Our assay laboratories and their customers need a benchtop microplate reader that measures absorbance, fluorescence and luminescence in one instrument, run from a computer.
We expect to sell 600 a year. It is a premium product: performance comes before cost.

1. It takes plates of the standard footprint, 127.76 x 85.48 mm, with 96 or 384 wells, up to 23 mm high with a lid. A hand or a robot gripper loads them from above. Every well must be read, and the focus must adjust over at least 8 mm.
2. Absorbance at any wavelength from 260 to 900 nm. Fluorescence with excitation and emission each chosen freely from 300 to 750 nm. Bandwidth 10 nm or less.
3. Room light and the instrument's own light must not disturb luminescence.
4. It holds four of our existing detection cartridges, changed by the user at the front and selected automatically. Each is 28 x 132 mm, 100 mm high and 0.7 kg. Its base has locating holes of 3.2 and 4.2 mm, 122 mm apart, and a 2 x 4 pin plug at 2.54 mm pitch. Its clips hook under 3 mm bars 138 mm apart. It looks down through its base and sends light out of one end, 83 mm up.
5. The plate can be held at up to 40 °C, and gas can be fed to it through a 4 mm tube.
6. A spill of 100 ml must not reach mechanism or optics. Surfaces are wiped with 70% ethanol.
7. At most 700 mm deep, 450 mm wide, 360 mm high and 40 kg. Nothing comes out more than 180 mm in front.
8. It meets IEC 61010-1. Moving parts press on a finger with 150 N at most, and lamp and light detector are safe when a door is open.
9. Mains 100 to 240 V through a C14 inlet, 200 W at most. USB-B for data.
10. All sliding parts can be secured for shipping.

---

**What the plate and the cartridges demand**

A 384-well plate has its outer wells 67.5 x 103.5 mm apart, so either the plate or the optics must scan that far. The plate must also come right out in front, to be gripped from above. Four cartridges weigh 28 N and stand 100 mm high over the plate. These two facts set the layout.

The other hard cases are a finger in a closing drawer (150 N), a detector that counts single photons beside a ventilated bay, and a spilled plate over a lens.

**Two floors, not three**

The lower floor is the dark, heated plate chamber. An 8 mm deck covers it. On the deck, the cartridge drawer runs across the optical axis, the excitation monochromator stands beside the drawer, and the emission monochromator stands behind it.

| Choice | Alternative | Why it loses |
|---|---|---|
| Optics beside and behind the drawer | Optics on a floor of their own | Box, lid and motor are 52 + 2 + 44 = 98 mm high. With another deck, 325 mm becomes 431 mm; the limit is 360 |
| Grating monochromators | Filter sets | 260 to 900 nm in 10 nm steps needs over 60 filters |
| Lead screws for plate and drawer | Belts | A 20-tooth, 2 mm pulley has a radius of 6.4 mm: 170 N mm gives 27 N, and the drawer needs 32 N to start, so a belt needs a larger motor or a reduction |
| Fixed fibre end, moving lens | Fibre on the moving head | The fibre would bend at every change of focus, and its transmission with it |
| Chassis of 8 mm plate | Folded 1.5 mm sheet | A guide rod's seat would be 1.5 mm deep instead of 8 |

**Bringing the plate out and back to the same place**

The carriage runs 256 mm on two 12 mm rods; the carrier crosses it by 108 mm on a miniature rail. Fully out, the nest lies wholly in front of the case. A sprung pusher presses the plate into one corner of its nest, so counted steps find each well. At the front, a pin on the pusher meets the frame and draws it back 3 mm, so the plate is laid in loose.

The plate door needs no motor: an acetal runner on the carrier pushes it down. Three torsion springs, wound up 95 degrees at fitting, shut it. Each gives E d⁴ θ / (64 D n) = 190 000 x 0.656 x 1.66 / (64 x 5.2 x 19.8) = 31 N mm, so 93 N mm in all. The foam needs 4 N at 17 mm, or 68 N mm.

**A drawer that seals, yet spares a finger**

The drawer moves 150 mm out for loading and up to 124 mm in, to bring any slot over the read axis. Moving out, it pushes a steel shutter ahead of it. Two springs bring the shutter back onto a foam seal, and two 15 N magnetic catches hold it.

- Each spring gives G d⁴ s / (8 D³ n) = 70 000 x 0.41 x 60 / (8 x 941 x 56) = 4 N shut, and 14 N fully out.
- To start, the drawer must beat 30 + 8 N, less 6 N from the foam: 32 N.
- The screw (lead 8 mm, mean diameter 7 mm) turns 170 N mm into 2 x 170 / (7 x tan 26°) = 100 N at a friction of 0.1, and about 64 N at 0.3.
- On a finger, the open springs add 29 N to the motor: 129 N.

A stronger motor would use up that margin, so the long drives get short motors.

**Wavelength and focus**

Each monochromator has a 1200 line grating, a concave mirror of f 126 mm and slits 1 mm wide. Bandwidth is at most 1 x 833 / 126 = 6.6 nm. With the beams 12.5 degrees off axis, λ = 2 x 833 x sin θ x cos 12.5°: 260 nm lies at 9 degrees and 900 nm at 34. A wheel of long-pass filters removes higher orders.

One branched fibre ends in a collimator fixed above the axis. Its beam passes through an 18 mm hole in the parked drawer to an f 30 mm lens, which a fine screw moves by 10 mm. That screw, with a lead of 1 mm, holds by friction. For absorbance, a condenser and photodiode sit under the plate.

**Dark, warm and wet in one chamber**

Foam closes the door, the shutter and the chamber's corners. A black hood covers the optics in front of the vented rear bay. Sensors on door and shutter let the control board cut the lamp and the photomultiplier's high voltage.

Heaters of 40 W lie above and below the plate. The lower one is a pan: about 48 700 mm² x 3 mm = 146 ml. Its fixings stand in solid corners, so none pierces the hollow. The condenser lens is bonded in flush, and its skirt sheds drips outside the kerb round the pan's central hole.

**Pieces for 600 a year**

| Pieces | Material | Process and what it asks |
|---|---|---|
| Base, frame, walls, deck, bridge | Aluminium 6061, 8 mm | Laser-cut, then drilled and tapped in a jig; rod seats reamed |
| Carrier, drawer floor, monochromator boxes | Aluminium 6061 | Milled; round inside corners |
| Hood, lift column, head arm | Aluminium 5052 | Laser-cut and bent; holes clear of bends |
| Cover; shutter | Steel DC01 | Laser-cut, powder-coated; the cover is bent |
| Rear panel | Stainless 304, 1 mm | Punched, one bend |
| Seven bezel pieces | PC-ABS V0 | Injection-moulded; 3 mm main walls (name plate 1.5 mm), draft |
| Plate door | Aluminium 6063 | Extruded, sawn, notched |
| Lens barrel, condenser, filter wheels | Aluminium 6061 | Turned |
| Shutter sleeves | Phosphor bronze | Turned and reamed |
| Seals | Foam; felt round the lens barrel | Die-cut |

Motors, screws, guide rods, ball bushes, rails, lenses, gratings, mirrors, lamp, detectors, power supply and fans are bought.

**Order of assembly**

1. Feet, heated pan, lower optics, walls and plate stage go on the base; then the power supply.
2. The deck follows with upper heater and bridge, then the read head and the drawer.
3. The front frame closes both floors and takes the rod ends; the bezel and screen go on it.
4. Excitation monochromator, hood, emission monochromator and control board go in from above.
5. Rear panel, the last of the wiring, cover, front cover and shipping screws finish it.

**Check against the brief**

| Need | Verdict |
|---|---|
| 1. Plates | Met: the cross travel of 108 mm covers 103.5, and the carriage's 39 mm inward from the plate's centre covers 34; the hatch leaves 24 mm above the ledge for a 23 mm plate; focus range 10 mm. A gripper's jaw has 12 mm behind the plate; whether the buyer's robots fit is still to be asked |
| 2. Wavelengths, bandwidth | Met by geometry, 6.6 nm at most; sensitivity to be tested |
| 3. Darkness | To be tested |
| 4. Cartridges | Met: four slots; when out, the rear one clears the name plate above the window by 7 mm |
| 5. 40 °C and gas | Temperature to be tested; gas coupling fitted |
| 6. Spill, ethanol | Missed in part: the pan holds 146 ml and the lower lens is sealed, but the lead screw and guide rods cross above the pan and can get wet; PC-ABS and foam under ethanol to be tested |
| 7. Size | Met: 621 x 392 x 325 mm over lip and fan guard |
| 7. Mass | Met empty: about 35 kg. Four cartridges bring it to as much as 38 of the 40 kg, so the first unit must be weighed |
| 7. Reach in front | Met: drawer 150 mm, plate runner 131 mm |
| 8. Finger force | Met when stalled at a screw friction of 0.1, with 129 N, but not at very low friction: 144 N at 0.05, but 162 N without any. Before release the drawer motor's current must be limited to give 140 N mm, which makes 139 N even without friction; impact, the door interlock and the rest of the standard to be tested |
| 9. Power | Met: loads add up to about 126 W plus the control board and cartridges; a fully loaded 150 W supply at 85% draws 176 W |
| 9. Connections | C14 inlet fitted; the rear panel has an opening for the control board's USB-B socket, which isn't in the model yet |
| 10. Shipping | Missed in part: screws lock the carriage and the drawer, but the cross slide and the shutter need packing; the lens lift is held only by its screw's friction, to be tested under vibration |
| Premium cost | Not costed |

Weak spots I accept:

- Fluorescence is read only from above.
- The slits have one width, so dim samples cannot trade bandwidth for light.
- At high screw friction the drawer motor has only twice the force it needs, and 1.6 times once its current is limited.
- Seven moulds are a heavy outlay for 600 sets a year.

**What comes next**

The model that follows has none of these changes yet; all three hold up its release.

1. Gas flow is not regulated, and nitrogen or carbon dioxide could suffocate someone in a small room. A fixed restrictor at the gas coupling must limit it; its bore has to be worked out for the highest supply pressure.
2. Spill: folding covers ahead of the carriage must keep the screw and rods dry. Their folded length, still to be worked out, takes some of the 79 mm of depth left, as the plate has hardly any travel to spare.
3. Shipping: a third screw from below must lock the carrier, and one through the shutter into the frame, under the front cover, the shutter.

design.py (build123d, millimetres) builds the pieces and their assembly, and ends with product, the parts list, where each made piece names the folder of its shop programs. Its other words: bodies: what moves as one, the first standing still; joins: how the copies of a body hold; joints: a tree, each at 0 in the pose drawn; stops: copies that meet at the end of a range; couples: gears, screws, belts and cables; followers: pushed along until they touch; springs: their two ends; cables: drawn only; order: each copy with the way it comes from, and how far; show: about six seconds of the product at work; bends: pressed aside as the other moves; carries: the load of its use; yearly: how many are made in a year; spec: the ratings, loads, sizes and flows of such a product. Part 1 of 3:

FILE: design.py
"""Multi-mode microplate reader. The front is at -x; plate and cartridge drawers run along x."""
from functools import cache
from math import cos, radians, sin, sqrt, tan

from build123d import *


# Case
LENGTH, HALF, BOTTOM, TOP = 540, 196, 28.5, 325
SKIN, FLANGE, PANEL = 1.5, 18, 1
REAR = LENGTH - SKIN  # outer face of the rear panel
SEAM, GAP = 284, 0.5
# Bezel: bowed in plan, upright on its centre line, receding toward the bench at the corners
NOSE, CORNER_TOP, CORNER_BOTTOM, WALL, DRAFT = -55, -39, -22, 3, 1
PALE_TOP, PALE_SLOPE, PALE_SPLIT = 184, 0.19, 68
GROOVE_X, GROOVE_LOW, GROOVE_HIGH, GROOVE_SLOPE = -29, 93, 130, 12
TRIM_PEGS = [(-90, 58), (90, 58)]
SCREEN, SCREEN_TILT, POD_LOW, POD_HIGH, POD_FOOT = (-54, 109, 227), 20, 178, 277, 150
# Rear panel, as (y, z)
FAN, COOLER, INLET, USB, GAS, PLUG = (-125, 243), (-123, 82), (134, 58), (82, 254), (172, 107), (-5, 88)
COOLER_EARS, FAN_HOLES = [(22, 32), (-23, -35)], 82.5
HEX, HEX_PITCH = 6.5, 7.8
# Chassis of 8 mm plate
PLATE, BASE_Z, DECK_Z, FRAME_X, PARTITION_X, BRIDGE_X = 8, 30, 134, -22, 312, 330
FLOOR, DECK, INSIDE = BASE_Z + PLATE, DECK_Z + PLATE, FRAME_X + PLATE
SIDES, CHASSIS_HALF, DECK_HALF, FRAME_HALF, FRAME_TOP, BASE_END, DECK_END = (134, -153), 192, 187, 190, 321, 528, 510
# A black hood on the deck shuts the optics off from the vented rear bay
HOOD_TOP, HOOD_WALL_X, HOOD_WALL, RAIL_END = 312, 388, 2, 11
FEET = [(x, y, BASE_Z) for x in (45, 470) for y in (-135, 135)]
READ_X, READ_Y = 100, -15  # the optical axis
ROD, BUSH_LENGTH, BUSH_HEIGHT = 12, 70, 15
STAGE_RODS, CARRIAGE_X, CARRIAGE_Z, STAGE_SCREW = (90, -120), 238, 80, (-60, 60.5)
CARRIAGE_TOP, RAIL_X, CROSS_SCREW, CROSS_TRAVEL, CROSS_MOTOR_Y = CARRIAGE_Z + PLATE, 217, (256, 107), 54, -20
GUIDE_LENGTH, GUIDE_HEIGHT = 45, 13
PLATE_OUT, PLATE_IN = INSIDE - CARRIAGE_X + BUSH_LENGTH / 2, PARTITION_X - CARRIAGE_X - BUSH_LENGTH / 2
CARRIER_Z, CARRIER_HALF, CARRIER_THICK, LEDGE = CARRIAGE_TOP + GUIDE_HEIGHT, 72, 9, 3
NEST, WARE = (86.2, 128.4), (85.48, 127.76)  # SBS nest and SBS plate
A1_MARK = (50, 61)
PUSHER_Y, PUSHER_END, TRIP_X, PUSHER_SPRING, PUSHER_AHEAD, PUSHER_BACK = -62.6, 106, 101.5, 18, 2.6, 4.35
TRIP_HOLE, TRIP_SLOT, RUNNER = 2.93, 3.6, 4
HINGE_X, HINGE_Z, DOOR_HALF, DOOR_TOP, KNUCKLE, NOTCH, NOTCH_TOP, NOTCHES = -28, 96.5, 130, 133, 3, 22.5, 7.2, (113.25, -113.25, 86)
HATCH_LOW, HATCH_HIGH, HATCH_WIDTH = 99, 128, 160  # passes a lidded 6-well plate, 23 high
SEAL_WIDTH, SEAL_THICK, STRIP_THICK, STRIP_GAP = 5, 4.5, 3, 2  # both foams are drawn free; fitted, they are squeezed by a third
COIL_R, COIL_WIRE, COIL_PITCH, COIL_LEG, COIL_LEAN = 2.6, 0.9, 1, 9, 25  # opening the door winds the coils up
COIL_TURNS = 19 + (270 + COIL_LEAN) / 360
COILS = [Pos(HINGE_X, y - COIL_PITCH * COIL_TURNS / 2, HINGE_Z) for y in NOTCHES]
COIL_TAIL = Pos(COIL_LEG, COIL_PITCH * COIL_TURNS, COIL_R)
COIL_TIP = Rot(0, -COIL_LEAN, 0) * Pos(COIL_R, 0, COIL_LEG)
HEATER_GAP, HEATER, HEATER_SHEET, FOIL, PAN_DEPTH = 5, (216, 250), 2, (190, 224), 3
PAD, LINER = (FOIL[0], 88, 2), (316, 94, 6)  # foam behind the heaters and on the side walls
DOWEL_HOLE, KEY_HOLE, DOWEL_SLIP, MOTOR_HOLE = 2.97, 3.97, 3.03, 22.5  # for pins 3 m6 and 4 m6, and for the 22 pilot of NEMA 11 and 17
LONG_MOTOR = 23
# Cartridge drawer
DRAWER_X, DRAWER_Z, DRAWER_RODS, DRAWER_BUSH_X, DRAWER_SCREW = -36, 164, (62, -162), 171, (-162, 222)
DRAWER_TOP, DRAWER_EDGES, BACK_X, BACK_TOP, LOOP_Y = DRAWER_Z + PLATE, (-138, 41), 170, 215, 28
WINDOW, WINDOW_SIZE = (sum(DRAWER_EDGES) / 2, 219), (182, 113)
DRAWER_OUT, DRAWER_IN = INSIDE - DRAWER_BUSH_X + BUSH_LENGTH / 2, BRIDGE_X - DRAWER_BUSH_X - BUSH_LENGTH / 2
SLOT_PITCH, SLOT_Y, PIN_SPAN, CLIP_SPAN, LINK_Y = 30, -59, 61, 69, -95
SLOTS = [READ_X - SLOT_PITCH * k for k in (4, 3, 2, 1)]
LANDS = [x + SLOT_PITCH / 2 for x in SLOTS[::2]]
# Cartridge connector: 2.54 mm pin header and socket, 2 x 4 square posts of 0.64
WAYS, WAY_PITCH, POST, POST_LENGTH, PLUG_RECESS = (2, 4), 2.54, 0.64, 6, 10
SOCKET_HEIGHT, SOCKET_MOUTH, CONTACT_GAP = 8.5, 1.8, 0.56
SHUTTER_RODS, SHUTTER_Z, SHUTTER_THICK, SHUTTER_SPRING, SLEEVE_END = (-48, -118), 153, 3, 215, 28
COLLAR, COLLAR_EDGES, COLLAR_SEAL, SILL_Z = 10, (-145.5, 54, 143, 283), 5.5, 151  # its foam is drawn free; shut, it is squeezed to 4
# Two catches of 15 N and the springs keep the shutter shut while the front cover's magnets, 24 N in all, are pulled off
CATCHES_Y = (-83, 0)
MAGNETS, PEGS = [(y, z) for y in (28, -100) for z in (178, 258)], [(40, SILL_Z), (-134, SILL_Z)]
# Read head and optics
# Fluorescence is read from above only: the second head, under the plate, serves absorbance alone
LIFT, COLUMN_Y, BRACKET, ARM_Z, LIFT_GUIDE_Z, LIFT_MOTOR_Z, LIFT_UP, PORT_Z, GALLOWS_Z = (45, 100), 130, 3, 146, 174.5, 215, 6, 255, 300
BARREL_D, BARREL_LENGTH, BARREL_FLANGE, RING_D, RING_THICK = 20, 16, 3, 32, 5  # at its lowest, the nose clears all that the hatch lets in
LENS, LENS_SEAT, LENS_THREAD, BARREL_BORE = (12.7, 4.6, 13.8), 7.5, 4.6, 10  # diameter, thickness and radius of an f 30 lens; it focuses 23 below the nose
CONDENSER_LENS, CONDENSER_D, CONDENSER_BORE, CONDENSER_SKIRT, CONDENSER_HEIGHT, DETECTOR_HEIGHT = (20, 6.3, 13.8), 24, 18, 52, 28, 10  # the beam is 14.3 wide there at most
# Each slit has one fixed width
MONO, MONO_WALL, MONO_FLOOR, LID, BEAM, SLIT_Y, WHEEL_R, GRATING_X = (150, 96, 52), 6, 4, 2, 28, 28, 18, 44
PORT_TUBE = COLUMN_Y + BRACKET + 10 - (SLOT_Y + 68)
MIRROR, MIRROR_X, MODULES = (8, 66, 30), 126, (90, 110)
SNOUT_D, SNOUT, TUBE_SEAL = 30, 4, 5.5
MONOS = [Pos(228, 135, DECK), Pos(456, -36, DECK) * Rot(0, 0, -90)]  # excitation, emission
GRATING_ANGLE = 20  # 1200 lines a mm: 230 to 1000 nm between 8 and 38 degrees, counted from the zero order
# Control board and its tray
BOARD_X, BOARD_Y, BOARD_Z, BOARD_SIZE, TRAY_Z, TRAY_LEG = 474, 20, 247, (118, 164), 237, 108
BOARD_HOLES = [(x, y) for x in (-54, 54) for y in (-77, 0, 77)]
MOTORS = ["plate", "cross", "drawer", "lift", "grating 1", "wheel 1", "grating 2", "wheel 2"]
SOCKETS = {name: (-54, y) for name, y in zip(MOTORS, (-64, -47, -30, -13, 13, 30, 47, 64))}
SOCKETS |= {name: (x, -76) for name, x in zip(["home 1", "home 2", "home 3", "home 4", "fan", "cooler", "slots"], range(-42, 43, 14))}
SOCKETS |= {name: (x, 76) for name, x in zip(["screen", "lamp", "counter", "tube", "reference", "detector"], range(-40, 41, 16))}
SOCKETS |= {f"home {k}": (10 * k - 56, -64) for k in (5, 6, 7, 8)} | {"door": (-6, -54), "shutter": (4, -54), "probe": (14, -54)}
SOCKETS |= {"heater 1": (52, -58), "heater 2": (52, -39), "supply": (52, -18)}
SUPPLY, SUPPLY_RISE, REFERENCE = (420, 90), 8, (480, 160, DECK)  # the mains supply stands clear of the floor

UP, DOWN, FRONT, BACK, LEFT, RIGHT = (0, 0, 1), (0, 0, -1), (-1, 0, 0), (1, 0, 0), (0, 1, 0), (0, -1, 0)
ON = (Align.CENTER, Align.CENTER, Align.MIN)
CUT = Mode.SUBTRACT


def facing(way, *points):
    """Places whose z points that way."""
    return [Plane(p, x_dir=(0, 1, 0) if way[0] else (1, 0, 0), z_dir=way).location for p in points]


def grid(places, a, b=0):
    """Two or four places at centres a x b about each given one."""
    return [p * Pos(x, y) for p in places for x in sorted({-a / 2, a / 2}) for y in sorted({-b / 2, b / 2})]


def on_monos(places):
    return [m * p for m in MONOS for p in places]


# Seats of the bought units; z points along the shaft, or away from the seat
STAGE_MOTOR, DRAWER_MOTOR = facing(FRONT, (PARTITION_X + PLATE, *STAGE_SCREW), (BRIDGE_X + PLATE, *DRAWER_SCREW))
STAGE_NUT, DRAWER_NUT = facing(BACK, (CARRIAGE_X + PLATE / 2, *STAGE_SCREW), (BACK_X + PLATE, *DRAWER_SCREW))
CROSS_MOTOR, = facing(LEFT, (CROSS_SCREW[0], CROSS_MOTOR_Y, CROSS_SCREW[1]))
CROSS_NUT, = facing(RIGHT, (CROSS_SCREW[0], READ_Y + CARRIER_HALF, CROSS_SCREW[1]))
LIFT_MOTOR, = facing(DOWN, (*LIFT, LIFT_MOTOR_Z))
LIFT_NUT = Pos(*LIFT, ARM_Z + BRACKET)
STAGE_BUSHES = facing(DOWN, *[(CARRIAGE_X, y, CARRIAGE_Z) for y in STAGE_RODS])
DRAWER_BUSHES = facing(UP, *[(DRAWER_BUSH_X, y, DRAWER_TOP) for y in DRAWER_RODS])
STAGE_ROD_Z, DRAWER_ROD_Z = CARRIAGE_Z - BUSH_HEIGHT, DRAWER_TOP + BUSH_HEIGHT
CROSS_GUIDE = Pos(RAIL_X, READ_Y, CARRIAGE_TOP) * Rot(0, 0, 90)
LIFT_GUIDE = Plane((LIFT[0], COLUMN_Y, LIFT_GUIDE_Z), x_dir=UP, z_dir=RIGHT).location
CROSS_STOPS = [CROSS_GUIDE * Pos(s * (CROSS_TRAVEL + GUIDE_LENGTH / 2 + 1.5), -10, -PLATE) for s in (-1, 1)]
CARRIER = Pos(READ_X, READ_Y, CARRIER_Z)
SEATED = ((WARE[0] - NEST[0]) / 2, (NEST[1] - WARE[1]) / 2)  # the plate, pushed to its datum walls
ROD_ENDS = [*facing(FRONT, *[(FRAME_X, y, STAGE_ROD_Z) for y in STAGE_RODS], *[(FRAME_X, y, DRAWER_ROD_Z) for y in DRAWER_RODS]),
            *facing(BACK, *[(PARTITION_X + PLATE, y, STAGE_ROD_Z) for y in STAGE_RODS], *[(BRIDGE_X + PLATE, y, DRAWER_ROD_Z) for y in DRAWER_RODS])]  # in reamed seats
# Inductive sensors give no light: homes of the four slides, the gratings and the wheels; then the interlocks of door and shutter
SENSORS = [*facing(FRONT, (PARTITION_X + 0.5, READ_Y, CARRIAGE_Z + 4), (BRIDGE_X + 0.5, DRAWER_RODS[0], DRAWER_Z + 4)), CROSS_GUIDE * Pos(62, -10.5, 2), LIFT_GUIDE * Pos(25, -10.5, 2)]
INDEXES = facing(DOWN, (GRATING_X + 21, 0, MONO[2] - 3), (9.5, WHEEL_R - SLIT_Y, MONO[2]))
SENSORS += [*on_monos(INDEXES), *facing(FRONT, (FRAME_X - 2, 90, 122), (DRAWER_X + 1, 22, SILL_Z))]
SENSOR_NUTS = [p * Pos(0, 0, -back) * Rot(180, 0, 0) for p, back in zip(SENSORS, (PLATE - 0.5, PLATE - 0.5, PLATE + 2, BRACKET + 2, *(LID + 3, LID) * 2, PLATE + 2, 0))]
PROBE, = facing(FRONT, (PARTITION_X + PLATE, -115, 120))  # reads the air between the heaters
BARREL, CONDENSER, COLLIMATOR = [Pos(READ_X, READ_Y, z) for z in (ARM_Z + BRACKET, FLOOR + DETECTOR_HEIGHT, GALLOWS_Z + BRACKET)]
COLUMN_DOWELS = [Pos(x, COLUMN_Y + 17, DECK_Z + 0.5) for x in (48, 108)]
CATCHES = facing(FRONT, *[(FRAME_X - COLLAR, y, SILL_Z) for y in CATCHES_Y])
# Transport locks, drawn backed off: screwed home from below, they trap stage and drawer against their rear stops
LOCK_TRAVEL, LOCK_LENGTHS, LOCK_FREE = 8, (22, 140), (15, 29)
LOCKS = facing(DOWN, (CARRIAGE_X + PLATE_IN - 7.5, STAGE_SCREW[0], BASE_Z - LOCK_TRAVEL), (BRIDGE_X - BUSH_LENGTH - 3.5, -166, BASE_Z - LOCK_TRAVEL))
HEATERS = [*facing(UP, (READ_X, READ_Y, DECK_Z - HEATER_GAP)), *facing(DOWN, (READ_X, READ_Y, FLOOR + HEATER_GAP))]
HEATER_POSTS = grid([HEATERS[0], HEATERS[1] * Pos(0, 0, -PAN_DEPTH)], HEATER[0] - 16, HEATER[1] - 16)
PADS = grid([*facing(DOWN, (READ_X, READ_Y, DECK_Z)), Pos(READ_X, READ_Y, FLOOR)], 0, FOIL[1] - PAD[1])
LINERS = [facing(way, ((INSIDE + PARTITION_X) / 2, y + way[1] * PLATE / 2, (FLOOR + DECK_Z) / 2))[0] for y, way in zip(SIDES, (RIGHT, LEFT))]
BOARD = Pos(BOARD_X, BOARD_Y, BOARD_Z)
SLITS = [Plane((0, y, BEAM), x_dir=UP, z_dir=FRONT).location for y in (-SLIT_Y, SLIT_Y)]  # fibre side, lamp or tube side
WHEEL = Plane((0, WHEEL_R - SLIT_Y, BEAM), x_dir=UP, z_dir=BACK).location
GRATING, = facing(DOWN, (GRATING_X, 0, MONO[2] + LID))
COUNTER, = facing(LEFT, (READ_X, COLUMN_Y + BRACKET, PORT_Z))
SCREEN_PLANE = Plane(SCREEN, x_dir=RIGHT, z_dir=(-cos(radians(SCREEN_TILT)), 0, sin(radians(SCREEN_TILT))))
FAN_SEAT, COOLER_SEAT, INLET_SEAT, GAS_SEAT, PLUG_SEAT = facing(BACK, *[(REAR, *p) for p in (FAN, COOLER, INLET, GAS, PLUG)])
GAS_NIPPLE, = facing(BACK, (PARTITION_X + PLATE, 100, 110))
LANE_Y, LEAD_HOLE_X, CLIP_EYE = 30, 262, 7  # the carriage's leads
GROMMETS = facing(BACK, (PARTITION_X, -75, 115), (PARTITION_X, LANE_Y, 56), (FRAME_X, *SCREEN[1:]))
HOOD_GROMMETS = facing(BACK, (HOOD_WALL_X, 40, 285), (HOOD_WALL_X, 105, 215))  # leads, fibres
CLIPS = [Pos(228, LANE_Y, FLOOR), *facing(DOWN, (248, LANE_Y, CARRIAGE_Z), (READ_X + 42, LOOP_Y, GALLOWS_Z)), Pos(BACK_X + PLATE / 2, LOOP_Y, BACK_TOP)]  # at both ends of each rolling loop
STRIPS = [facing(way, (x, y, (FLOOR + DECK_Z) / 2))[0] for y in SIDES for way, x in ((FRONT, INSIDE + STRIP_GAP), (BACK, PARTITION_X - STRIP_GAP))]
EARTH_STUD, = facing(FRONT, (REAR, 15, 55))  # its head lies flush
EARTHS = [Pos(505, 60, FLOOR), Pos(505, 35, FLOOR), EARTH_STUD * Pos(0, 0, PANEL)]  # inlet's earth, bonding point, rear panel
HINGES = [(FRAME_X, s * (DOOR_HALF + 5.3)) for s in (1, -1)]
WALL_TIES = [(x, y) for x in (5, 215) for y in SIDES] + [(PARTITION_X + PLATE / 2, y) for y in (-100, 60)]
COVER_EDGE = FLANGE / 2 + 1
HEMS = facing(DOWN, *[(x, s * (HALF - COVER_EDGE - 0.5), BOTTOM) for x in (25, 280) for s in (-1, 1)])  # toothed washers earth the cover here
SUPPLY_FEET = grid(facing(DOWN, (*SUPPLY, BASE_Z)), 0, 78)
SLOT_BOARD = Pos(0, LINK_Y, DRAWER_TOP - 4)
RETAINERS = [(x, SLOT_Y + s * (CLIP_SPAN + 4)) for x in LANDS for s in (-1, 1)]
PINS, KEY_PINS = [[Pos(x, SLOT_Y + s * PIN_SPAN, DRAWER_Z + 1) for x in SLOTS] for s in (-1, 1)]  # 3 and 4 thick; they stand 7 above the sockets
LIFT_RAIL_HOLES = (-12.5, 12.5)
KEEPER_HOLES = [(x, PUSHER_Y + 8) for x in (68, 116)]
LID_HOLES = [(x, s * (MONO[1] - MONO_WALL) / 2) for x in (20, MONO[0] - 20) for s in (-1, 1)]
MONO_HOLES = [(75, -24), (75, 24), (114, 0)]
MIRROR_HOLES = facing(BACK, *[(MONO[0], y, BEAM + z) for y, z in ((0, -2), (-24, -9), (24, -9), (0, 10))])
SLIT_HOLES, WHEEL_HOLES, GRATING_HOLES = grid(SLITS, 16), grid([WHEEL * Rot(180, 0, 0)], 32), grid([GRATING], 23, 23)

# Screws by their job: size, and the place of each head. Those on moving parts go in with threadlocker
SCREWS = {
    "Base screw": ("ISO4762 M4x16", facing(DOWN, *[(*p, BASE_Z) for p in WALL_TIES])),
    "Sill screw": ("ISO4762 M4x16", facing(DOWN, *[(FRAME_X + PLATE / 2, y, BASE_Z) for y in (-120, 120)])),
    "Deck screw": ("ISO4762 M4x16", facing(UP, *[(*p, DECK) for p in WALL_TIES])),
    "Frame screw": ("ISO4762 M4x16", facing(FRONT, *[(FRAME_X, y, DECK_Z + PLATE / 2) for y in (-112, 112)])),
    "Bridge screw": ("ISO4762 M4x16", facing(DOWN, *[(BRIDGE_X + PLATE / 2, y, DECK_Z) for y in (-160, 50)])),
    "Rod screw": ("ISO4762 M5x10", [p * Pos(0, 0, 1.2) for p in ROD_ENDS]),
    "Rail screw": ("ISO4762 M4x16", facing(FRONT, *[(FRAME_X, y, FRAME_TOP - PLATE / 2) for y in (-120, -40, 40, 120)])),
    "Collar screw": ("ISO4762 M3x16", facing(BACK, *[(INSIDE, *p) for p in ((-100, SILL_Z), (-22, SILL_Z), (48.5, 268), (-128, 279.5))])),
    "Hood screw": ("ISO7380 M3x8", [facing(way, (x, way[1] * (DECK_HALF + SKIN), DECK_Z + PLATE / 2))[0] for way in (LEFT, RIGHT) for x in (20, 190, 360)]),
    "Hood wall screw": ("ISO7380 M4x8", facing(UP, *[(HOOD_WALL_X + 12, y, DECK + HOOD_WALL) for y in (-150, 0, 150)])),
    "Stage bush screw": ("ISO7380 M5x16", grid([p * Pos(0, 0, -PLATE) * Rot(180, 0, 0) for p in STAGE_BUSHES], 50, 30.5)),
    "Drawer bush screw": ("ISO7380 M5x16", grid([p * Pos(0, 0, -PLATE) * Rot(180, 0, 0) for p in DRAWER_BUSHES], 50, 30.5)),
    "Stage motor screw": ("ISO4762 M3x12", grid([STAGE_MOTOR * Pos(0, 0, PLATE)], 31, 31)),  # NEMA 17
    "Drawer motor screw": ("ISO4762 M3x12", grid([DRAWER_MOTOR * Pos(0, 0, PLATE)], 31, 31)),
    "Cross motor screw": ("ISO4762 M2.5x12", grid([CROSS_MOTOR * Pos(0, 0, PLATE)], 23, 23)),  # NEMA 11
    "Lift motor screw": ("ISO4762 M2.5x6", grid([LIFT_MOTOR * Pos(0, 0, BRACKET)], 23, 23)),
    "Stage nut screw": ("ISO7380 M3x10", grid([STAGE_NUT * Pos(0, 0, 3.5)], 16)),
    "Drawer nut screw": ("ISO7380 M3x10", grid([DRAWER_NUT * Pos(0, 0, 3.5)], 16)),
    "Cross nut screw": ("ISO7380 M3x10", grid([CROSS_NUT * Pos(0, 0, 3)], 14)),
    "Lift nut screw": ("ISO7380 M3x6", grid([LIFT_NUT * Pos(0, 0, 3)], 14)),
    "Nut block screw": ("ISO7380 M4x16", grid(facing(UP, (CARRIAGE_X, STAGE_SCREW[0], CARRIAGE_TOP)), 0, 20)),
    "Motor plate screw": ("ISO7380 M3x12", grid(facing(DOWN, (CROSS_SCREW[0], CROSS_MOTOR_Y + PLATE / 2, CARRIAGE_Z)), 15)),
    "Cross link screw": ("ISO7380 M3x16", grid(facing(LEFT, (RAIL_X + 1, READ_Y + CARRIER_HALF + PLATE, CARRIER_Z + CARRIER_THICK / 2)), 16)),
    "Cross rail screw": ("ISO4762 M3x8", [CROSS_GUIDE * Pos(x, 0, 3.5) for x in (-75, -50, 50, 75)]),
    "Lift rail screw": ("ISO4762 M4x8", [LIFT_GUIDE * Pos(x, 0, -BRACKET) * Rot(180, 0, 0) for x in LIFT_RAIL_HOLES]),
    "Carrier screw": ("ISO7380 M3x12", grid([CROSS_GUIDE * Pos(0, 0, GUIDE_HEIGHT + CARRIER_THICK)], 20, 20)),
    "Arm screw": ("ISO7380 M3x6", grid([LIFT_GUIDE * Pos(0, 0, GUIDE_HEIGHT + BRACKET)], 20, 20)),
    "Keeper screw": ("ISO7380 M3x8", [CARRIER * Pos(*p, CARRIER_THICK + 1) for p in KEEPER_HOLES]),
    "Runner screw": ("ISO7380 M3x10", [CARRIER * p for p in facing(LEFT, *[(x, CARRIER_HALF + RUNNER, 5.5) for x in (-30, 60)])]),
    "Head screw": ("ISO7380 M3x6", grid([BARREL * Pos(0, 0, BARREL_FLANGE)], 28)),
    "Collimator screw": ("ISO7380 M3x10", [COLLIMATOR]),  # draws it against three set screws, which aim it
    "Aiming screw": ("ISO4026 M3x5", [COLLIMATOR * Rot(0, 0, a) * Pos(0, 9, 0.5) for a in (0, 120, 240)]),
    "Condenser screw": ("ISO7380 M3x8", grid([CONDENSER * Pos(0, 0, BARREL_FLANGE)], 32)),
    "Detector screw": ("ISO4762 M4x16", grid(facing(DOWN, (READ_X, READ_Y, BASE_Z)), 0, 30)),
    "Upper heater screw": ("ISO7380 M3x12", [p * Pos(0, 0, HEATER_GAP + PLATE) for p in HEATER_POSTS[:4]]),
    "Lower heater screw": ("ISO7380 M3x12", [p * Pos(0, 0, PAN_DEPTH + HEATER_GAP + PLATE) for p in HEATER_POSTS[4:]]),
    "Column screw": ("ISO4762 M4x10", facing(UP, *[(x, COLUMN_Y + 17, DECK + BRACKET) for x in (35, 95)])),
    "Counter screw": ("ISO4762 M3x8", grid([COUNTER * Pos(0, 0, -BRACKET) * Rot(180, 0, 0)], 28)),
    "Back screw": ("ISO7380 M4x16", facing(DOWN, *[(BACK_X + PLATE / 2, y, DRAWER_Z) for y in (-128, -80, 20)])),
    "Retainer screw": ("ISO7380 M3x8", facing(UP, *[(*p, DRAWER_TOP + 0.8) for p in RETAINERS])),
    "Slot board screw": ("ISO7380 M3x5", facing(UP, *[(x, LINK_Y, DRAWER_TOP - 2.4) for x in (*LANDS, READ_X - SLOT_PITCH / 2)])),
    "Shutter screw": ("ISO7380 M4x10", facing(FRONT, *[(DRAWER_X - SHUTTER_THICK, y, SHUTTER_Z) for y in SHUTTER_RODS])),
    "Spring screw": ("ISO7380 M4x8", facing(BACK, *[(SLEEVE_END + SHUTTER_SPRING + 1, y, SHUTTER_Z) for y in SHUTTER_RODS])),
    "Hinge screw": ("ISO10642 M3x14", facing(BACK, *[(INSIDE, y, z) for _, y in HINGES for z in (106, 122)])),
    "Door stop screw": ("ISO4762 M3x6", facing(FRONT, *[(FRAME_X, y, 122) for y in NOTCHES[:2]])),
    "Box screw": ("ISO4762 M4x10", on_monos([Pos(*p, MONO_FLOOR) for p in MONO_HOLES])),
    "Lid screw": ("ISO7380 M3x8", on_monos([Pos(*p, MONO[2] + LID) for p in LID_HOLES])),
    "Fibre screw": ("ISO7380 M3x8", on_monos([p * Pos(0, 0, 2.3) for p in SLIT_HOLES[:2]])),
    "Slit screw": ("ISO7380 M3x6", on_monos([p * Pos(0, 0, 0.3) for p in SLIT_HOLES[2:]])),
    "Wheel motor screw": ("ISO7380 M3x6", on_monos([p * Pos(0, 0, 1) for p in WHEEL_HOLES])),
    "Grating motor screw": ("ISO4762 M2.5x6", on_monos([p * Pos(0, 0, LID) for p in GRATING_HOLES])),
    "Holder set screw": ("ISO4026 M3x5", on_monos([GRATING * Rot(0, 0, GRATING_ANGLE) * p for p in facing(BACK, (7.5, 0, 10.5))])),
    "Wheel set screw": ("ISO4026 M3x4", on_monos([WHEEL * p for p in facing(BACK, (4.5, 0, 13.5))])),
    "Mirror screw": ("ISO4762 M3x14", on_monos(MIRROR_HOLES[:1])),  # draws the mirror against three set screws, which tip, tilt and focus it
    "Focus screw": ("ISO4026 M3x8", on_monos(MIRROR_HOLES[1:])),
    "Module screw": ("ISO4762 M4x10", grid([m * Pos(-length - 6, SLIT_Y, 4) for m, length in zip(MONOS, MODULES)], 0, 24)),
    "Reference screw": ("ISO4762 M4x16", grid(facing(DOWN, (*REFERENCE[:2], DECK_Z)), 0, 24)),
    "Supply screw": ("ISO4762 M3x20", [p * Pos(0, 0, 0.8) for p in SUPPLY_FEET]),
    "Earth screw": ("ISO4762 M4x8", [p * Pos(0, 0, 1.3) for p in EARTHS[:2]]),
    "Tray screw": ("ISO4762 M4x8", facing(UP, *[(x, TRAY_LEG + 11, DECK + SKIN) for x in (465, 498)])),
    "Board screw": ("ISO7380 M3x6", [BOARD * Pos(*p, 1.6) for p in BOARD_HOLES]),
    "Fascia screw": ("TAPPING 3.5x14", facing(BACK, *[(INSIDE, s * y, z) for y, z in ((168, 78), (180, 265)) for s in (-1, 1)])),
    "Brow screw": ("TAPPING 3.5x19", facing(BACK, *[(INSIDE, y, 303) for y in (-165, 165)])),
    "Cap screw": ("TAPPING 3.5x19", facing(BACK, *[(INSIDE, y, 303) for y in (-140, 140)])),
    "Pod screw": ("TAPPING 3.5x19", facing(BACK, (INSIDE, 88, 272), (INSIDE, 155, 268))),
    "Panel screw": ("ISO7045 M3x5", facing(BACK, *[(REAR, y, z) for y in (-54, 48.5) for z in (247, 272)])),
    "Flange screw": ("ISO7045 M4x8", facing(DOWN, *[(BASE_END - 8, y, BASE_Z - PANEL) for y in (-125, -15, 95)])),
    "Fan screw": ("ISO4762 M4x35", grid([FAN_SEAT * Pos(0, 0, -26) * Rot(180, 0, 0)], FAN_HOLES, FAN_HOLES)),
    "Cooler screw": ("ISO7380 M3x8", [COOLER_SEAT * Pos(*p) for p in COOLER_EARS]),
    "Inlet screw": ("ISO7380 M3x8", grid([INLET_SEAT * Pos(0, 0, 4)], 0, 40)),
    "Cover screw": ("ISO7045 M4x6", facing(BACK, *[(LENGTH, y, TOP - COVER_EDGE) for y in (-150, 0, 150)], *[(LENGTH, s * (HALF - COVER_EDGE), z) for s in (-1, 1) for z in (62, 205)])),
    "Hem screw": ("ISO7380 M4x8", [p * Pos(0, 0, 0.5) for p in HEMS]),
}
CLEARANCE = {2.5: 2.9, 3: 3.4, 3.5: 3.9, 4: 4.5, 5: 5.5}
SUNK = 6.7  # across a countersunk M3
PITCH = {2.5: 0.45, 3: 0.5, 4: 0.7, 5: 0.8, 6: 1}
COVER_NUTS = [p * Pos(0, 0, -SKIN - PANEL) * Rot(180, 0, 0) for p in SCREWS["Cover screw"][1]]
INLET_NUTS = [p * Pos(0, 0, -4 - PANEL) * Rot(180, 0, 0) for p in SCREWS["Inlet screw"][1]]
TRAY_NUTS = [p * Pos(0, 0, -PANEL - SKIN) * Rot(180, 0, 0) for p in SCREWS["Panel screw"][1]]
REAR_WINDOWS = [((50, 28), INLET), ((14, 13), USB)]
REAR_HOLES = [(88, [FAN_SEAT]), (8.2, [GAS_SEAT]), (12.7, [PLUG_SEAT]), (5.4, COVER_NUTS), (4.2, INLET_NUTS), (4, [EARTH_STUD]), (4.5, SCREWS["Fan screw"][1]), (3.4, SCREWS["Panel screw"][1] + SCREWS["Cooler screw"][1])]
TRAY_POSTS = [BOARD * Pos(*p, TRAY_Z - BOARD_Z) for p in BOARD_HOLES]


def sized(name):
    """Diameter and length of that screw."""
    return map(float, SCREWS[name][0].split()[1].lstrip("M").split("x"))


def heads(name):
    return SCREWS[name][1]


def block(x0, x1, y0, y1, z0, z1, mode=Mode.ADD):
    with Locations((x0, y0, z0)):
        Box(x1 - x0, y1 - y0, z1 - z0, align=Align.MIN, mode=mode)


def round_bar(d, z0, z1, places=(Pos(),), mode=Mode.ADD):
    with Locations(*[p * Pos(0, 0, z0) for p in places]):
        Cylinder(d / 2, z1 - z0, align=ON, mode=mode)


def bore(d, z0, z1, places=(Pos(),)):
    round_bar(d, z0, z1, places, CUT)


def clear(*names):
    """Clearance holes for these screws."""
    for name in names:
        d, length = sized(name)
        bore(CLEARANCE[d], -length, 0, heads(name))


def sunk_head(places=(Pos(),), mode=Mode.ADD):
    with Locations(*places):
        Cone(0, SUNK / 2, SUNK / 2, align=(Align.CENTER, Align.CENTER, Align.MAX), mode=mode)


def tap(*names):
    """Tapped through holes for these screws."""
    for name in names:
        d, length = sized(name)
        bore(d, -length - 6, 0, heads(name))


def blind_tap(d, length, places):
    """A thread 2 deeper than the screw, on a core hole 2 deeper again."""
    bore(d, -length - 2, 0, places)
    bore(d - PITCH[d], -length - 4, 0, places)


def tap_blind(*names):
    for name in names:
        blind_tap(*sized(name), heads(name))


@cache
def folded(points, thick):
    """Section of a sheet folded square along this centre line, with an inside radius of one thickness."""
    line = [Vector(p) for p in points]
    sides = [(b - a).normalized().rotate(Axis.Z, 90) * thick / 2 for a, b in zip(line, line[1:])]
    shifts = [sides[0], *(a + b for a, b in zip(sides, sides[1:])), sides[-1]]
    with BuildSketch() as section:
        Polygon(*[p - s for p, s in zip(line, shifts)], *[p + s for p, s in zip(line, shifts)][::-1], align=None)
        for p, s, a, b in zip(line[1:], shifts[1:], sides, sides[1:]):
            inward = s if a.cross(b).Z > 0 else -s
            fillet(section.vertices().sort_by_distance(p - inward)[0], 2 * thick)
            fillet(section.vertices().sort_by_distance(p + inward)[0], thick)
    return section.sketch


# Case ------------------------------------------------------------------------------------------


def make_cover():
    y, top, low, bend = HALF - SKIN / 2, TOP - SKIN / 2, BOTTOM + SKIN / 2, 2 * SKIN
    lip = folded(((-bend - 1, -SKIN / 2), (-SKIN / 2, -SKIN / 2), (-SKIN / 2, -FLANGE)), SKIN)
    with BuildPart() as cover:
        extrude(Plane.YZ * folded(((FLANGE - HALF, low), (-y, low), (-y, top), (y, top), (y, low), (HALF - FLANGE, low)), SKIN), LENGTH - bend, dir=BACK)  # returns under the base
        extrude(Plane((LENGTH, HALF - bend, TOP), x_dir=BACK, z_dir=RIGHT) * lip, 2 * (HALF - bend), dir=RIGHT)
        extrude(Plane((LENGTH, HALF, BOTTOM + bend), x_dir=BACK, z_dir=UP) * lip, TOP - BOTTOM - 2 * bend, dir=UP)
        extrude(Plane((LENGTH, -HALF, TOP - bend), x_dir=BACK, z_dir=DOWN) * lip, TOP - BOTTOM - 2 * bend, dir=DOWN)
        with BuildSketch(Plane.YZ.offset(REAR)):  # mitres
            for s in (-1, 1):
                corner, reach = Vector(s * (HALF - bend), TOP - bend), Vector(-s * FLANGE, -FLANGE)
                with BuildLine():
                    Polyline(corner, corner + (-s * GAP, 0), corner + (-s * GAP, 0) + reach, corner + (0, -GAP) + reach, corner + (0, -GAP), close=True)
                make_face()
        extrude(amount=SKIN, dir=BACK, mode=CUT)
        clear("Cover screw", "Hem screw")
    return cover.part


def vents():
    """Centres (y, z) of the honeycomb holes, column by column."""
    step = HEX_PITCH * cos(radians(30))
    column = lambda y, z, count: [(y, z + HEX_PITCH * k) for k in range(count)]
    upper = [column(99 + step * c, 201 + HEX_PITCH / 2 * (c % 2), 14) for c in range(12)]
    lower = [column(38 + step * c, 43 + HEX_PITCH * (c % 2 / 2 + 6 * (c > 8)), 4 if c > 8 else 10) for c in range(19)]
    cooler = [column(COOLER[0] + step * c, COOLER[1] - HEX_PITCH * (6 - abs(c)) / 2, 7 - abs(c)) for c in range(-3, 4)]
    return upper + lower + cooler


def make_rear_panel():
    x, z, half, low = REAR - PANEL / 2, BASE_Z - PANEL / 2, HALF - 3, BASE_Z + 4
    polygon = lambda points: Wire.make_polygon([(REAR, *p) for p in points])
    corners = [Vector(HEX / sqrt(3), 0).rotate(Axis.Z, 60 * k) for k in range(6)]
    honeycomb = [polygon([(y + c.X, h + c.Y) for c in corners]) for column in vents() for y, h in column]
    with BuildPart() as panel:
        extrude(Face(polygon([(-half, low), (half, low), (half, TOP - 3), (-half, TOP - 3)]), honeycomb), PANEL, dir=FRONT)
        extrude(Plane.XZ * folded(((BASE_END - 16, z), (x, z), (x, low)), PANEL), HALF - FLANGE - 2, both=True)
        with BuildSketch(Plane.YZ.offset(REAR)):
            for size, place in REAR_WINDOWS:
                with Locations(place):
                    Rectangle(*size)
            for d, places in REAR_HOLES:
                with Locations(*[(p.position.Y, p.position.Z) for p in places]):
                    Circle(d / 2)
        extrude(amount=-PANEL, mode=CUT)
        clear("Flange screw")
    return panel.part


# Bezel: mouldings drawn along x ------------------------------------------------------------------


def pale_half(z):
    return PALE_TOP - PALE_SLOPE * (TOP - z)


@cache
def bow(inset):
    """All that lies behind the bezel's face, moved inward by inset."""
    with BuildPart() as body:
        for z in (0, 350):
            corner = CORNER_BOTTOM + (CORNER_TOP - CORNER_BOTTOM) * (z - BOTTOM) / (TOP - BOTTOM)
            edge = NOSE + (corner - NOSE) * 1.21 + inset
            with BuildSketch(Plane.XY.offset(z)):
                with BuildLine():
                    ThreePointArc((edge, -1.1 * HALF), (NOSE + inset, 0), (edge, 1.1 * HALF))
                    Polyline((edge, 1.1 * HALF), (40, 1.1 * HALF), (40, -1.1 * HALF), (edge, -1.1 * HALF))
                make_face()
        loft(ruled=True)
    return body.part


@cache
def tapered(low, high, inset):
    """The bezel's sides between two heights, with draft."""
    with BuildPart() as body:
        for x in (0, -80):
            less = inset - x * tan(radians(DRAFT))
            with BuildSketch(Plane.YZ.offset(x)), Locations((0, (low + high) / 2)):
                outline = Rectangle(2 * (HALF - less), high - low - 2 * less)
                fillet(outline.vertices().group_by(Axis.Y)[-1 if high == TOP else 0], max(3 - inset, 1))
        loft(ruled=True)
    return body.part


@cache
def pale(low, high, inset=0, left=None, right=None, taper=0):
    """A prism on the pale trapezoid between two heights; left or right replace a slanted side."""
    points = [(side if side else s * (pale_half(z) - inset), z) for side, s, z in ((right, -1, low), (left, 1, low), (left, 1, high), (right, -1, high))]
    with BuildPart() as body:
        with BuildSketch(Plane.YZ.offset(1)):
            Polygon(*points, align=None)
        extrude(amount=-100, taper=taper)
    return body.part


@cache
def groove(grown):
    floor, roof = tan(radians(GROOVE_SLOPE)), tan(radians(2))
    with BuildPart() as body:
        with BuildSketch(Plane.XZ):
            Polygon((GROOVE_X + grown, GROOVE_LOW - grown * (1 - floor)), (GROOVE_X + grown, GROOVE_HIGH + grown), (GROOVE_X + grown - 50, GROOVE_HIGH + grown + 50 * roof), (GROOVE_X + grown - 50, GROOVE_LOW - grown * (1 - floor) - 50 * floor), align=None)
        extrude(amount=1.2 * HALF, both=True)
        with BuildSketch(Plane.YZ.offset(GROOVE_X + grown)), Locations((0, DOOR_TOP - 9)):  # higher behind the pale panels, where the door swings
            Rectangle(2 * (DOOR_HALF + 11.2 + grown), 20 + 2 * grown)
        extrude(amount=-50, taper=-2)
    return body.part


@cache
def fascia_body(inset):
    with BuildPart() as body:
        add(tapered(BOTTOM, TOP + 20, inset))
        add(bow(inset), mode=Mode.INTERSECT)
        add(groove(inset), mode=CUT)
    return body.part


@cache
def brow_body(inset, proud=0):
    with BuildPart() as body:
        add(tapered(SEAM + GAP / 2, TOP, inset))
        add(bow(inset - proud), mode=Mode.INTERSECT)
    return body.part


@cache
def pod_body(inset):
    """The screen panel's face: a tilted plane that sinks in at the top and stands out at the bottom."""
    face = SCREEN_PLANE.offset(-inset)
    lip = SCREEN_PLANE.from_local_coords((0, (POD_LOW - SCREEN[2]) / cos(radians(SCREEN_TILT)), 0))
    with BuildPart() as recess:
        add(pale(POD_LOW, POD_HIGH + inset - 1, 9 - inset, right=PALE_SPLIT + 7 - inset, taper=-DRAFT))
        split(bisect_by=face, keep=Keep.TOP)
    with BuildPart() as pod:
        add(pale(POD_FOOT - 20, POD_HIGH - 20, 9.5 + inset, right=PALE_SPLIT + 7.5 + inset, taper=DRAFT / 2))
        split(bisect_by=face, keep=Keep.BOTTOM)
        split(bisect_by=Plane(lip, z_dir=(lip.Z - POD_FOOT, 0, -45 - lip.X)).offset(inset), keep=Keep.TOP)
    with BuildPart() as body:
        add(bow(inset - WALL))
        add(recess.part, mode=CUT)
        add(pod.part)
    return body.part


def bosses(name, room):
    """Drafted bosses for these screws, from the frame to the wall of that room, cored to the wall."""
    seats = [p * Pos(0, 0, -PLATE) * Rot(180, 0, 0) for p in heads(name)]
    with BuildPart() as posts:
        with Locations(*seats):
            Cone(3.5, 4.05, 60, align=ON)
            Cone(1.4, 0.85, 60, align=ON, mode=CUT)
        add(room, mode=Mode.INTERSECT)
    return posts.part


@cache
def frame_room(z):
    """Cuts a bottom wall back in front of the chassis."""
    with BuildPart() as room:
        with BuildSketch(Plane.XY.offset(z - 1)):
            Polygon((FRAME_X - GAP, 5.5 - HALF), (1, 5 - HALF), (1, HALF - 5), (FRAME_X - GAP, HALF - 5.5), align=None)
        extrude(amount=6)
    return room.part


def make_fascia():
    with BuildPart() as fascia:
        add(fascia_body(0))
        add(fascia_body(WALL), mode=CUT)
        add(bosses("Fascia screw", fascia_body(1)))
        split(bisect_by=Plane.YZ.offset(-GAP), keep=Keep.BOTTOM)
        split(bisect_by=Plane((0, 0, SEAM - GAP / 2), z_dir=(-tan(radians(DRAFT / 2)), 0, 1)), keep=Keep.BOTTOM)
        add(pale(DECK - 2, TOP, WALL), mode=CUT)
        add(frame_room(BOTTOM), mode=CUT)
        block(GROOVE_X - 0.2, FRAME_X, -DOOR_HALF - 11, DOOR_HALF + 11, GROOVE_LOW, DOOR_TOP + 0.8, CUT)
        bore(4.3, 0, 40, facing(FRONT, *[(FRAME_X, *p) for p in TRIM_PEGS]))
        with BuildSketch(Plane.YZ.offset(DRAWER_X - 4)), Locations((0, GROOVE_HIGH + 5)):  # fingers hook behind the front cover here
            Rectangle(50, 14)
        extrude(amount=-20, taper=-DRAFT, mode=CUT)
    return fascia.part


def cap_seat():
    return pale(TOP - 6, TOP + 5, -0.9, taper=DRAFT / 2)


def make_brow():
    with BuildPart() as brow:
        add(brow_body(0))
        add(brow_body(WALL), mode=CUT)
        add(bosses("Brow screw", brow_body(1)))
        split(bisect_by=Plane.YZ.offset(-GAP), keep=Keep.BOTTOM)
        add(cap_seat(), mode=CUT)
        add(frame_room(SEAM), mode=CUT)
        bore(9, -60, 0, heads("Cap screw"))
    return brow.part


@cache
def name_field():
    with BuildPart() as field:
        add(pale(SEAM + 8, TOP - 8, 10))
        add(bow(1 - WALL), mode=CUT)
    return field.part


def make_top_cap():
    with BuildPart() as cap:
        add(brow_body(0, WALL))
        add(tapered(SEAM - 20, TOP, WALL) & bow(0), mode=CUT)
        add(pale(SEAM - 20, TOP + 5, -0.6, taper=DRAFT / 2), mode=Mode.INTERSECT)
        add(bosses("Cap screw", bow(-1)))
        split(bisect_by=Plane.YZ.offset(-GAP), keep=Keep.BOTTOM)
        add(name_field(), mode=CUT)
    return cap.part


def make_name_plate():
    with BuildPart() as inlay:
        add(pale(SEAM + 8.4, TOP - 8.4, 10.4))
        add(bow(-WALL - 0.6), mode=Mode.INTERSECT)
        add(bow(0.9 - WALL), mode=CUT)  # on tape 0.1 thick
    return inlay.part


def make_screen_panel():
    with BuildPart() as panel:
        add(pod_body(0))
        add(pod_body(WALL), mode=CUT)
        add(pale(GROOVE_HIGH + 1, SEAM - GAP, right=PALE_SPLIT + GAP / 2), mode=Mode.INTERSECT)
        add(bosses("Pod screw", pod_body(1)))
        with BuildSketch(SCREEN_PLANE.offset(1)):
            Rectangle(54, 72)
        extrude(amount=6, dir=BACK, mode=CUT)
    return panel.part


def make_front_cover():
    seat = DRAWER_X - SHUTTER_THICK
    with BuildPart() as posts:
        with Locations(*facing(FRONT, *[(seat, *p) for p in MAGNETS])):
            Cone(4, 4.4, 30, align=ON)
            Cylinder(2.55, 2, align=ON, mode=CUT)
            Cone(2, 1.7, 30, align=ON, mode=CUT)
        with Locations(*facing(FRONT, *[(DRAWER_X + 3, *p) for p in PEGS])):  # pointed, to find their holes
            Cone(2.3, 3.9, 3, align=ON)
            with Locations((0, 0, 3)):
                Cone(3.9, 4.2, 30, align=ON)
            Cone(1.8, 1.5, 30, align=ON, mode=CUT)
        add(bow(-1), mode=Mode.INTERSECT)
    with BuildPart() as cover:
        add(pale(GROOVE_HIGH + 1, SEAM - GAP, left=PALE_SPLIT - GAP / 2))
        add(bow(-WALL), mode=Mode.INTERSECT)
        add(bow(-0.1), mode=CUT)
        add(posts.part)
    return cover.part


def make_lower_trim():
    with BuildPart() as pegs:
        round_bar(4, 0, 30, facing(FRONT, *[(-44, *p) for p in TRIM_PEGS]))
        add(bow(-1), mode=Mode.INTERSECT)
    with BuildPart() as trim:
        add(pale(BOTTOM + 1, GROOVE_LOW - 6))
        add(bow(-WALL), mode=Mode.INTERSECT)
        add(bow(0), mode=CUT)
        add(pegs.part)
    return trim.part


def make_plate_door():
    """An extrusion along z: the blade's back is tangent to the knuckle, and the carrier slides over it."""
    with BuildPart() as door:
        with BuildSketch() as section:
            Circle(KNUCKLE)
            Rectangle(KNUCKLE, DOOR_TOP - HINGE_Z, align=Align.MIN)
            fillet(section.vertices().group_by(Axis.Y)[-1] + section.vertices().sort_by_distance((0, KNUCKLE))[:1], 1)
            Circle(1.65, mode=CUT)
        extrude(amount=DOOR_HALF, both=True)
        for y in NOTCHES:  # room for the springs
            block(-5, 5, -5, NOTCH_TOP, -y - NOTCH / 2, -y + NOTCH / 2, CUT)
    return door.part


def make_hinge_rod():
    with BuildPart() as rod:
        Cylinder(1.5, 2 * DOOR_HALF + 20)
    return rod.part


def make_hinge_block():
    with BuildPart() as bar:
        block(-10, 0, -5, 5, GROOVE_LOW + 0.4, DOOR_TOP)
        bore(3.2, -5, 5, facing(LEFT, (HINGE_X - FRAME_X, 0, HINGE_Z)))
        bore(3, -10, 0, facing(BACK, *[(0, 0, p.position.Z) for p in heads("Hinge screw")[:2]]))
    return bar.part


def make_door_spring():
    length = COIL_PITCH * COIL_TURNS
    with BuildPart() as spring:
        round_bar(2 * COIL_R + COIL_WIRE, -COIL_WIRE / 2, length + COIL_WIRE / 2, facing(LEFT, (0, 0, 0)))
        bore(2 * COIL_R - COIL_WIRE, -1, length + 1, facing(LEFT, (0, 0, 0)))
        round_bar(COIL_WIRE - 0.01, 0, COIL_LEG, [Rot(0, -COIL_LEAN, 0) * Pos(COIL_R, 0.01, 0), *facing(BACK, (0, length - 0.01, COIL_R))])
    return spring.part


def soft_sheet(length, width, thick, border=0):
    """Die-cut foam: a pad, or a frame with that border."""
    with BuildPart() as sheet:
        with BuildSketch():
            RectangleRounded(length, width, 1)
            if border:
                RectangleRounded(length - 2 * border, width - 2 * border, 1, mode=CUT)
        extrude(amount=thick)
    return sheet.part


def make_door_seal():
    return soft_sheet(HATCH_WIDTH + 2 * SEAL_WIDTH, HATCH_HIGH - HATCH_LOW + 2 * SEAL_WIDTH, SEAL_THICK, SEAL_WIDTH)  # soft open-cell foam, 2 kPa as squeezed


def make_shutter_seal():
    return soft_sheet(*[size + 2 * SEAL_WIDTH for size in WINDOW_SIZE], COLLAR_SEAL, SEAL_WIDTH)


def make_hood_seal():
    return soft_sheet(2 * FRAME_HALF, FRAME_TOP - PLATE - DECK, STRIP_THICK, 4)


def make_cover_pad():
    return soft_sheet(RAIL_END - 1, 2 * DECK_HALF, 3.5)


def make_heater_pad():
    return soft_sheet(*PAD)


def make_wall_liner():
    return soft_sheet(*LINER)


def make_light_strip():
    return soft_sheet(PLATE, DECK_Z - FLOOR, STRIP_THICK)  # keeps the plate chamber's corners dark


def make_tube_seal():
    return tube(SNOUT_D + 2 * SEAL_WIDTH, SNOUT_D, TUBE_SEAL)


def make_light_ring():
    return tube(RING_D, BARREL_D - 0.2, RING_THICK)  # felt; it wipes the lens barrel


# Chassis ------------------------------------------------------------------------------


def make_base():
    with BuildPart() as base:
        block(FRAME_X, BASE_END, 14 - CHASSIS_HALF, CHASSIS_HALF - 14, BASE_Z, FLOOR)
        block(2, BASE_END, -CHASSIS_HALF, CHASSIS_HALF, BASE_Z, FLOOR)
        bore(6, 0, PLATE, facing(UP, *FEET))
        bore(6, -20, 0, LOCKS[:1])
        bore(6.6, -20, 0, LOCKS[1:])
        bore(3, -PLATE, 0, CLIPS[:1])
        clear("Base screw", "Sill screw", "Detector screw", "Lower heater screw", "Supply screw")
        tap("Flange screw", "Hem screw", "Earth screw")
    return base.part

def make_front_frame():
    with BuildPart() as frame:
        with BuildSketch(Plane.YZ.offset(FRAME_X)):
            Polygon((-178, FLOOR), (178, FLOOR), (FRAME_HALF, DECK_Z), (FRAME_HALF, FRAME_TOP), (-FRAME_HALF, FRAME_TOP), (-FRAME_HALF, DECK_Z), align=None)
            with Locations((READ_Y, (HATCH_LOW + HATCH_HIGH) / 2)):
                RectangleRounded(HATCH_WIDTH, HATCH_HIGH - HATCH_LOW, 2, mode=CUT)
            with Locations(WINDOW):
                RectangleRounded(*WINDOW_SIZE, 1, mode=CUT)
        extrude(amount=PLATE)
        bore(12, 0, PLATE, facing(BACK, *[(FRAME_X, y, SHUTTER_Z) for y in SHUTTER_RODS]))
        bore(ROD, -PLATE, 0, ROD_ENDS[:4])
        bore(20, 0, PLATE, GROMMETS[2:])
        bore(6, -25, 0, SENSORS[8:9])
        bore(6.6, -25, 0, SENSORS[9:])
        bore(2, 0, 5, facing(BACK, *[(FRAME_X, p.Y, p.Z + COIL_WIRE / 2 - 1) for p in [(c * COIL_TAIL).position for c in COILS]]))
        clear("Frame screw", "Rail screw", "Collar screw", "Hinge screw", "Fascia screw", "Brow screw", "Cap screw", "Pod screw")
        sunk_head(heads("Hinge screw"), CUT)
        tap("Door stop screw")
        tap_blind("Sill screw")
    return frame.part


def make_top_rail():
    with BuildPart() as rail:  # carries the cover's front edge, and laps its seam
        block(INSIDE, RAIL_END, -DECK_HALF, DECK_HALF, FRAME_TOP - PLATE, FRAME_TOP)
        tap_blind("Rail screw")
    return rail.part


def make_hood():
    y, top, low = DECK_HALF + SKIN / 2, HOOD_TOP - SKIN / 2, DECK_Z - 4
    with BuildPart() as hood:
        extrude(Plane.YZ.offset(INSIDE + STRIP_GAP) * folded(((-y, low), (-y, top), (y, top), (y, low)), SKIN), HOOD_WALL_X - INSIDE - 2 * STRIP_GAP, dir=BACK)
        clear("Hood screw")
    return hood.part


def make_hood_wall():
    x, z = HOOD_WALL_X + HOOD_WALL / 2, DECK + HOOD_WALL / 2
    with BuildPart() as wall:
        extrude(Plane.XZ * folded(((HOOD_WALL_X + 18, z), (x, z), (x, FRAME_TOP - PLATE)), HOOD_WALL), FRAME_HALF, both=True)
        bore(20, 0, HOOD_WALL, HOOD_GROMMETS)
        clear("Hood wall screw")
    return wall.part


def make_side_wall():
    with BuildPart() as wall:
        block(INSIDE + STRIP_GAP, PARTITION_X - STRIP_GAP, -PLATE / 2, PLATE / 2, FLOOR, DECK_Z)
        for name in ("Base screw", "Deck screw"):
            blind_tap(*sized(name), [Pos(0, -SIDES[0]) * p for p in heads(name)[:4:2]])
    return wall.part


def make_partition():
    with BuildPart() as partition:
        block(PARTITION_X, PARTITION_X + PLATE, SIDES[1] - PLATE / 2, SIDES[0] + PLATE / 2, FLOOR, DECK_Z)
        bore(MOTOR_HOLE, 0, PLATE, [STAGE_MOTOR])
        bore(6, -PLATE, 1, SENSORS[:1])
        bore(5, -PLATE, 0, [GAS_NIPPLE])
        bore(6, 0, PLATE, [PROBE])
        bore(20, 0, PLATE, GROMMETS[:2])
        bore(ROD, -PLATE, 0, ROD_ENDS[4:6])
        clear("Stage motor screw")
        tap_blind("Base screw", "Deck screw")
    return partition.part


def make_deck():
    with BuildPart() as deck:
        block(INSIDE, DECK_END, -DECK_HALF, DECK_HALF, DECK_Z, DECK)
        bore(RING_D, DECK_Z, DECK, [Pos(READ_X, READ_Y)])
        bore(DOWEL_HOLE, -1, PLATE, COLUMN_DOWELS)
        bore(6, -LOCK_LENGTHS[1], 0, LOCKS[1:])
        clear("Deck screw", "Bridge screw", "Upper heater screw", "Reference screw")
        tap("Column screw", "Box screw", "Module screw", "Hood wall screw", "Tray screw")
        tap_blind("Frame screw", "Hood screw")
    return deck.part


def make_bridge():
    with BuildPart() as bridge:
        with BuildSketch(Plane.YZ.offset(BRIDGE_X)):
            Polygon((-186, DECK), (84, DECK), (84, 202), (-110, 202), (-138, 246), (-186, 246), align=None)
        extrude(amount=PLATE)
        bore(MOTOR_HOLE, 0, PLATE, [DRAWER_MOTOR])
        bore(6, -PLATE, 1, SENSORS[1:2])
        bore(ROD, -PLATE, 0, ROD_ENDS[6:])
        clear("Drawer motor screw")
        tap_blind("Bridge screw")
    return bridge.part


def make_heater_plate():
    with BuildPart() as plate:
        with BuildSketch():
            RectangleRounded(*HEATER, 5)
            Circle(BARREL_D / 2 + 2, mode=CUT)
        extrude(amount=HEATER_SHEET)
        bore(4.2, 0, HEATER_SHEET, four(HEATER[0] - 16, HEATER[1] - 16))
    return plate.part


def make_drip_pan():
    """The lower heater plate; the condenser's skirt sheds drips outside the kerb in its middle."""
    with BuildPart() as pan:
        with BuildSketch():
            RectangleRounded(*HEATER, 5)
            Circle(21, mode=CUT)
        extrude(amount=HEATER_SHEET + PAN_DEPTH)
        with BuildSketch(Plane.XY.offset(HEATER_SHEET)):
            RectangleRounded(HEATER[0] - 6, HEATER[1] - 6, 30)
            Circle(23.5, mode=CUT)
        extrude(amount=PAN_DEPTH, mode=CUT)
        bore(4.2, 0, HEATER_SHEET + PAN_DEPTH, four(HEATER[0] - 16, HEATER[1] - 16))
    return pan.part


def make_board_tray():
    half, x, z = BOARD_SIZE[0] / 2, REAR - PANEL - SKIN / 2, TRAY_Z + SKIN / 2
    with BuildPart() as tray:
        block(BOARD_X - half - 1, REAR - 6, BOARD_Y - BOARD_SIZE[1] / 2 - 1, TRAY_LEG - 4, TRAY_Z, TRAY_Z + SKIN)
        extrude(Plane.XZ.offset(62) * folded(((x - 10, z), (x, z), (x, 279)), SKIN), 118, dir=LEFT)
        extrude(Plane.YZ.offset(455) * folded(((TRAY_LEG - 10, z), (TRAY_LEG, z), (TRAY_LEG, DECK + SKIN / 2), (TRAY_LEG + 19, DECK + SKIN / 2)), SKIN), 53, dir=BACK)
        bore(4.2, 0, SKIN, TRAY_POSTS)
        bore(4.2, -SKIN, 0, TRAY_NUTS)
        clear("Tray screw")
    return tray.part


def make_control_board():
    with BuildPart() as board:
        with BuildSketch():
            Rectangle(*BOARD_SIZE)
            with Locations(*BOARD_HOLES):
                Circle(1.6, mode=CUT)
        extrude(amount=1.6)
    return board.part
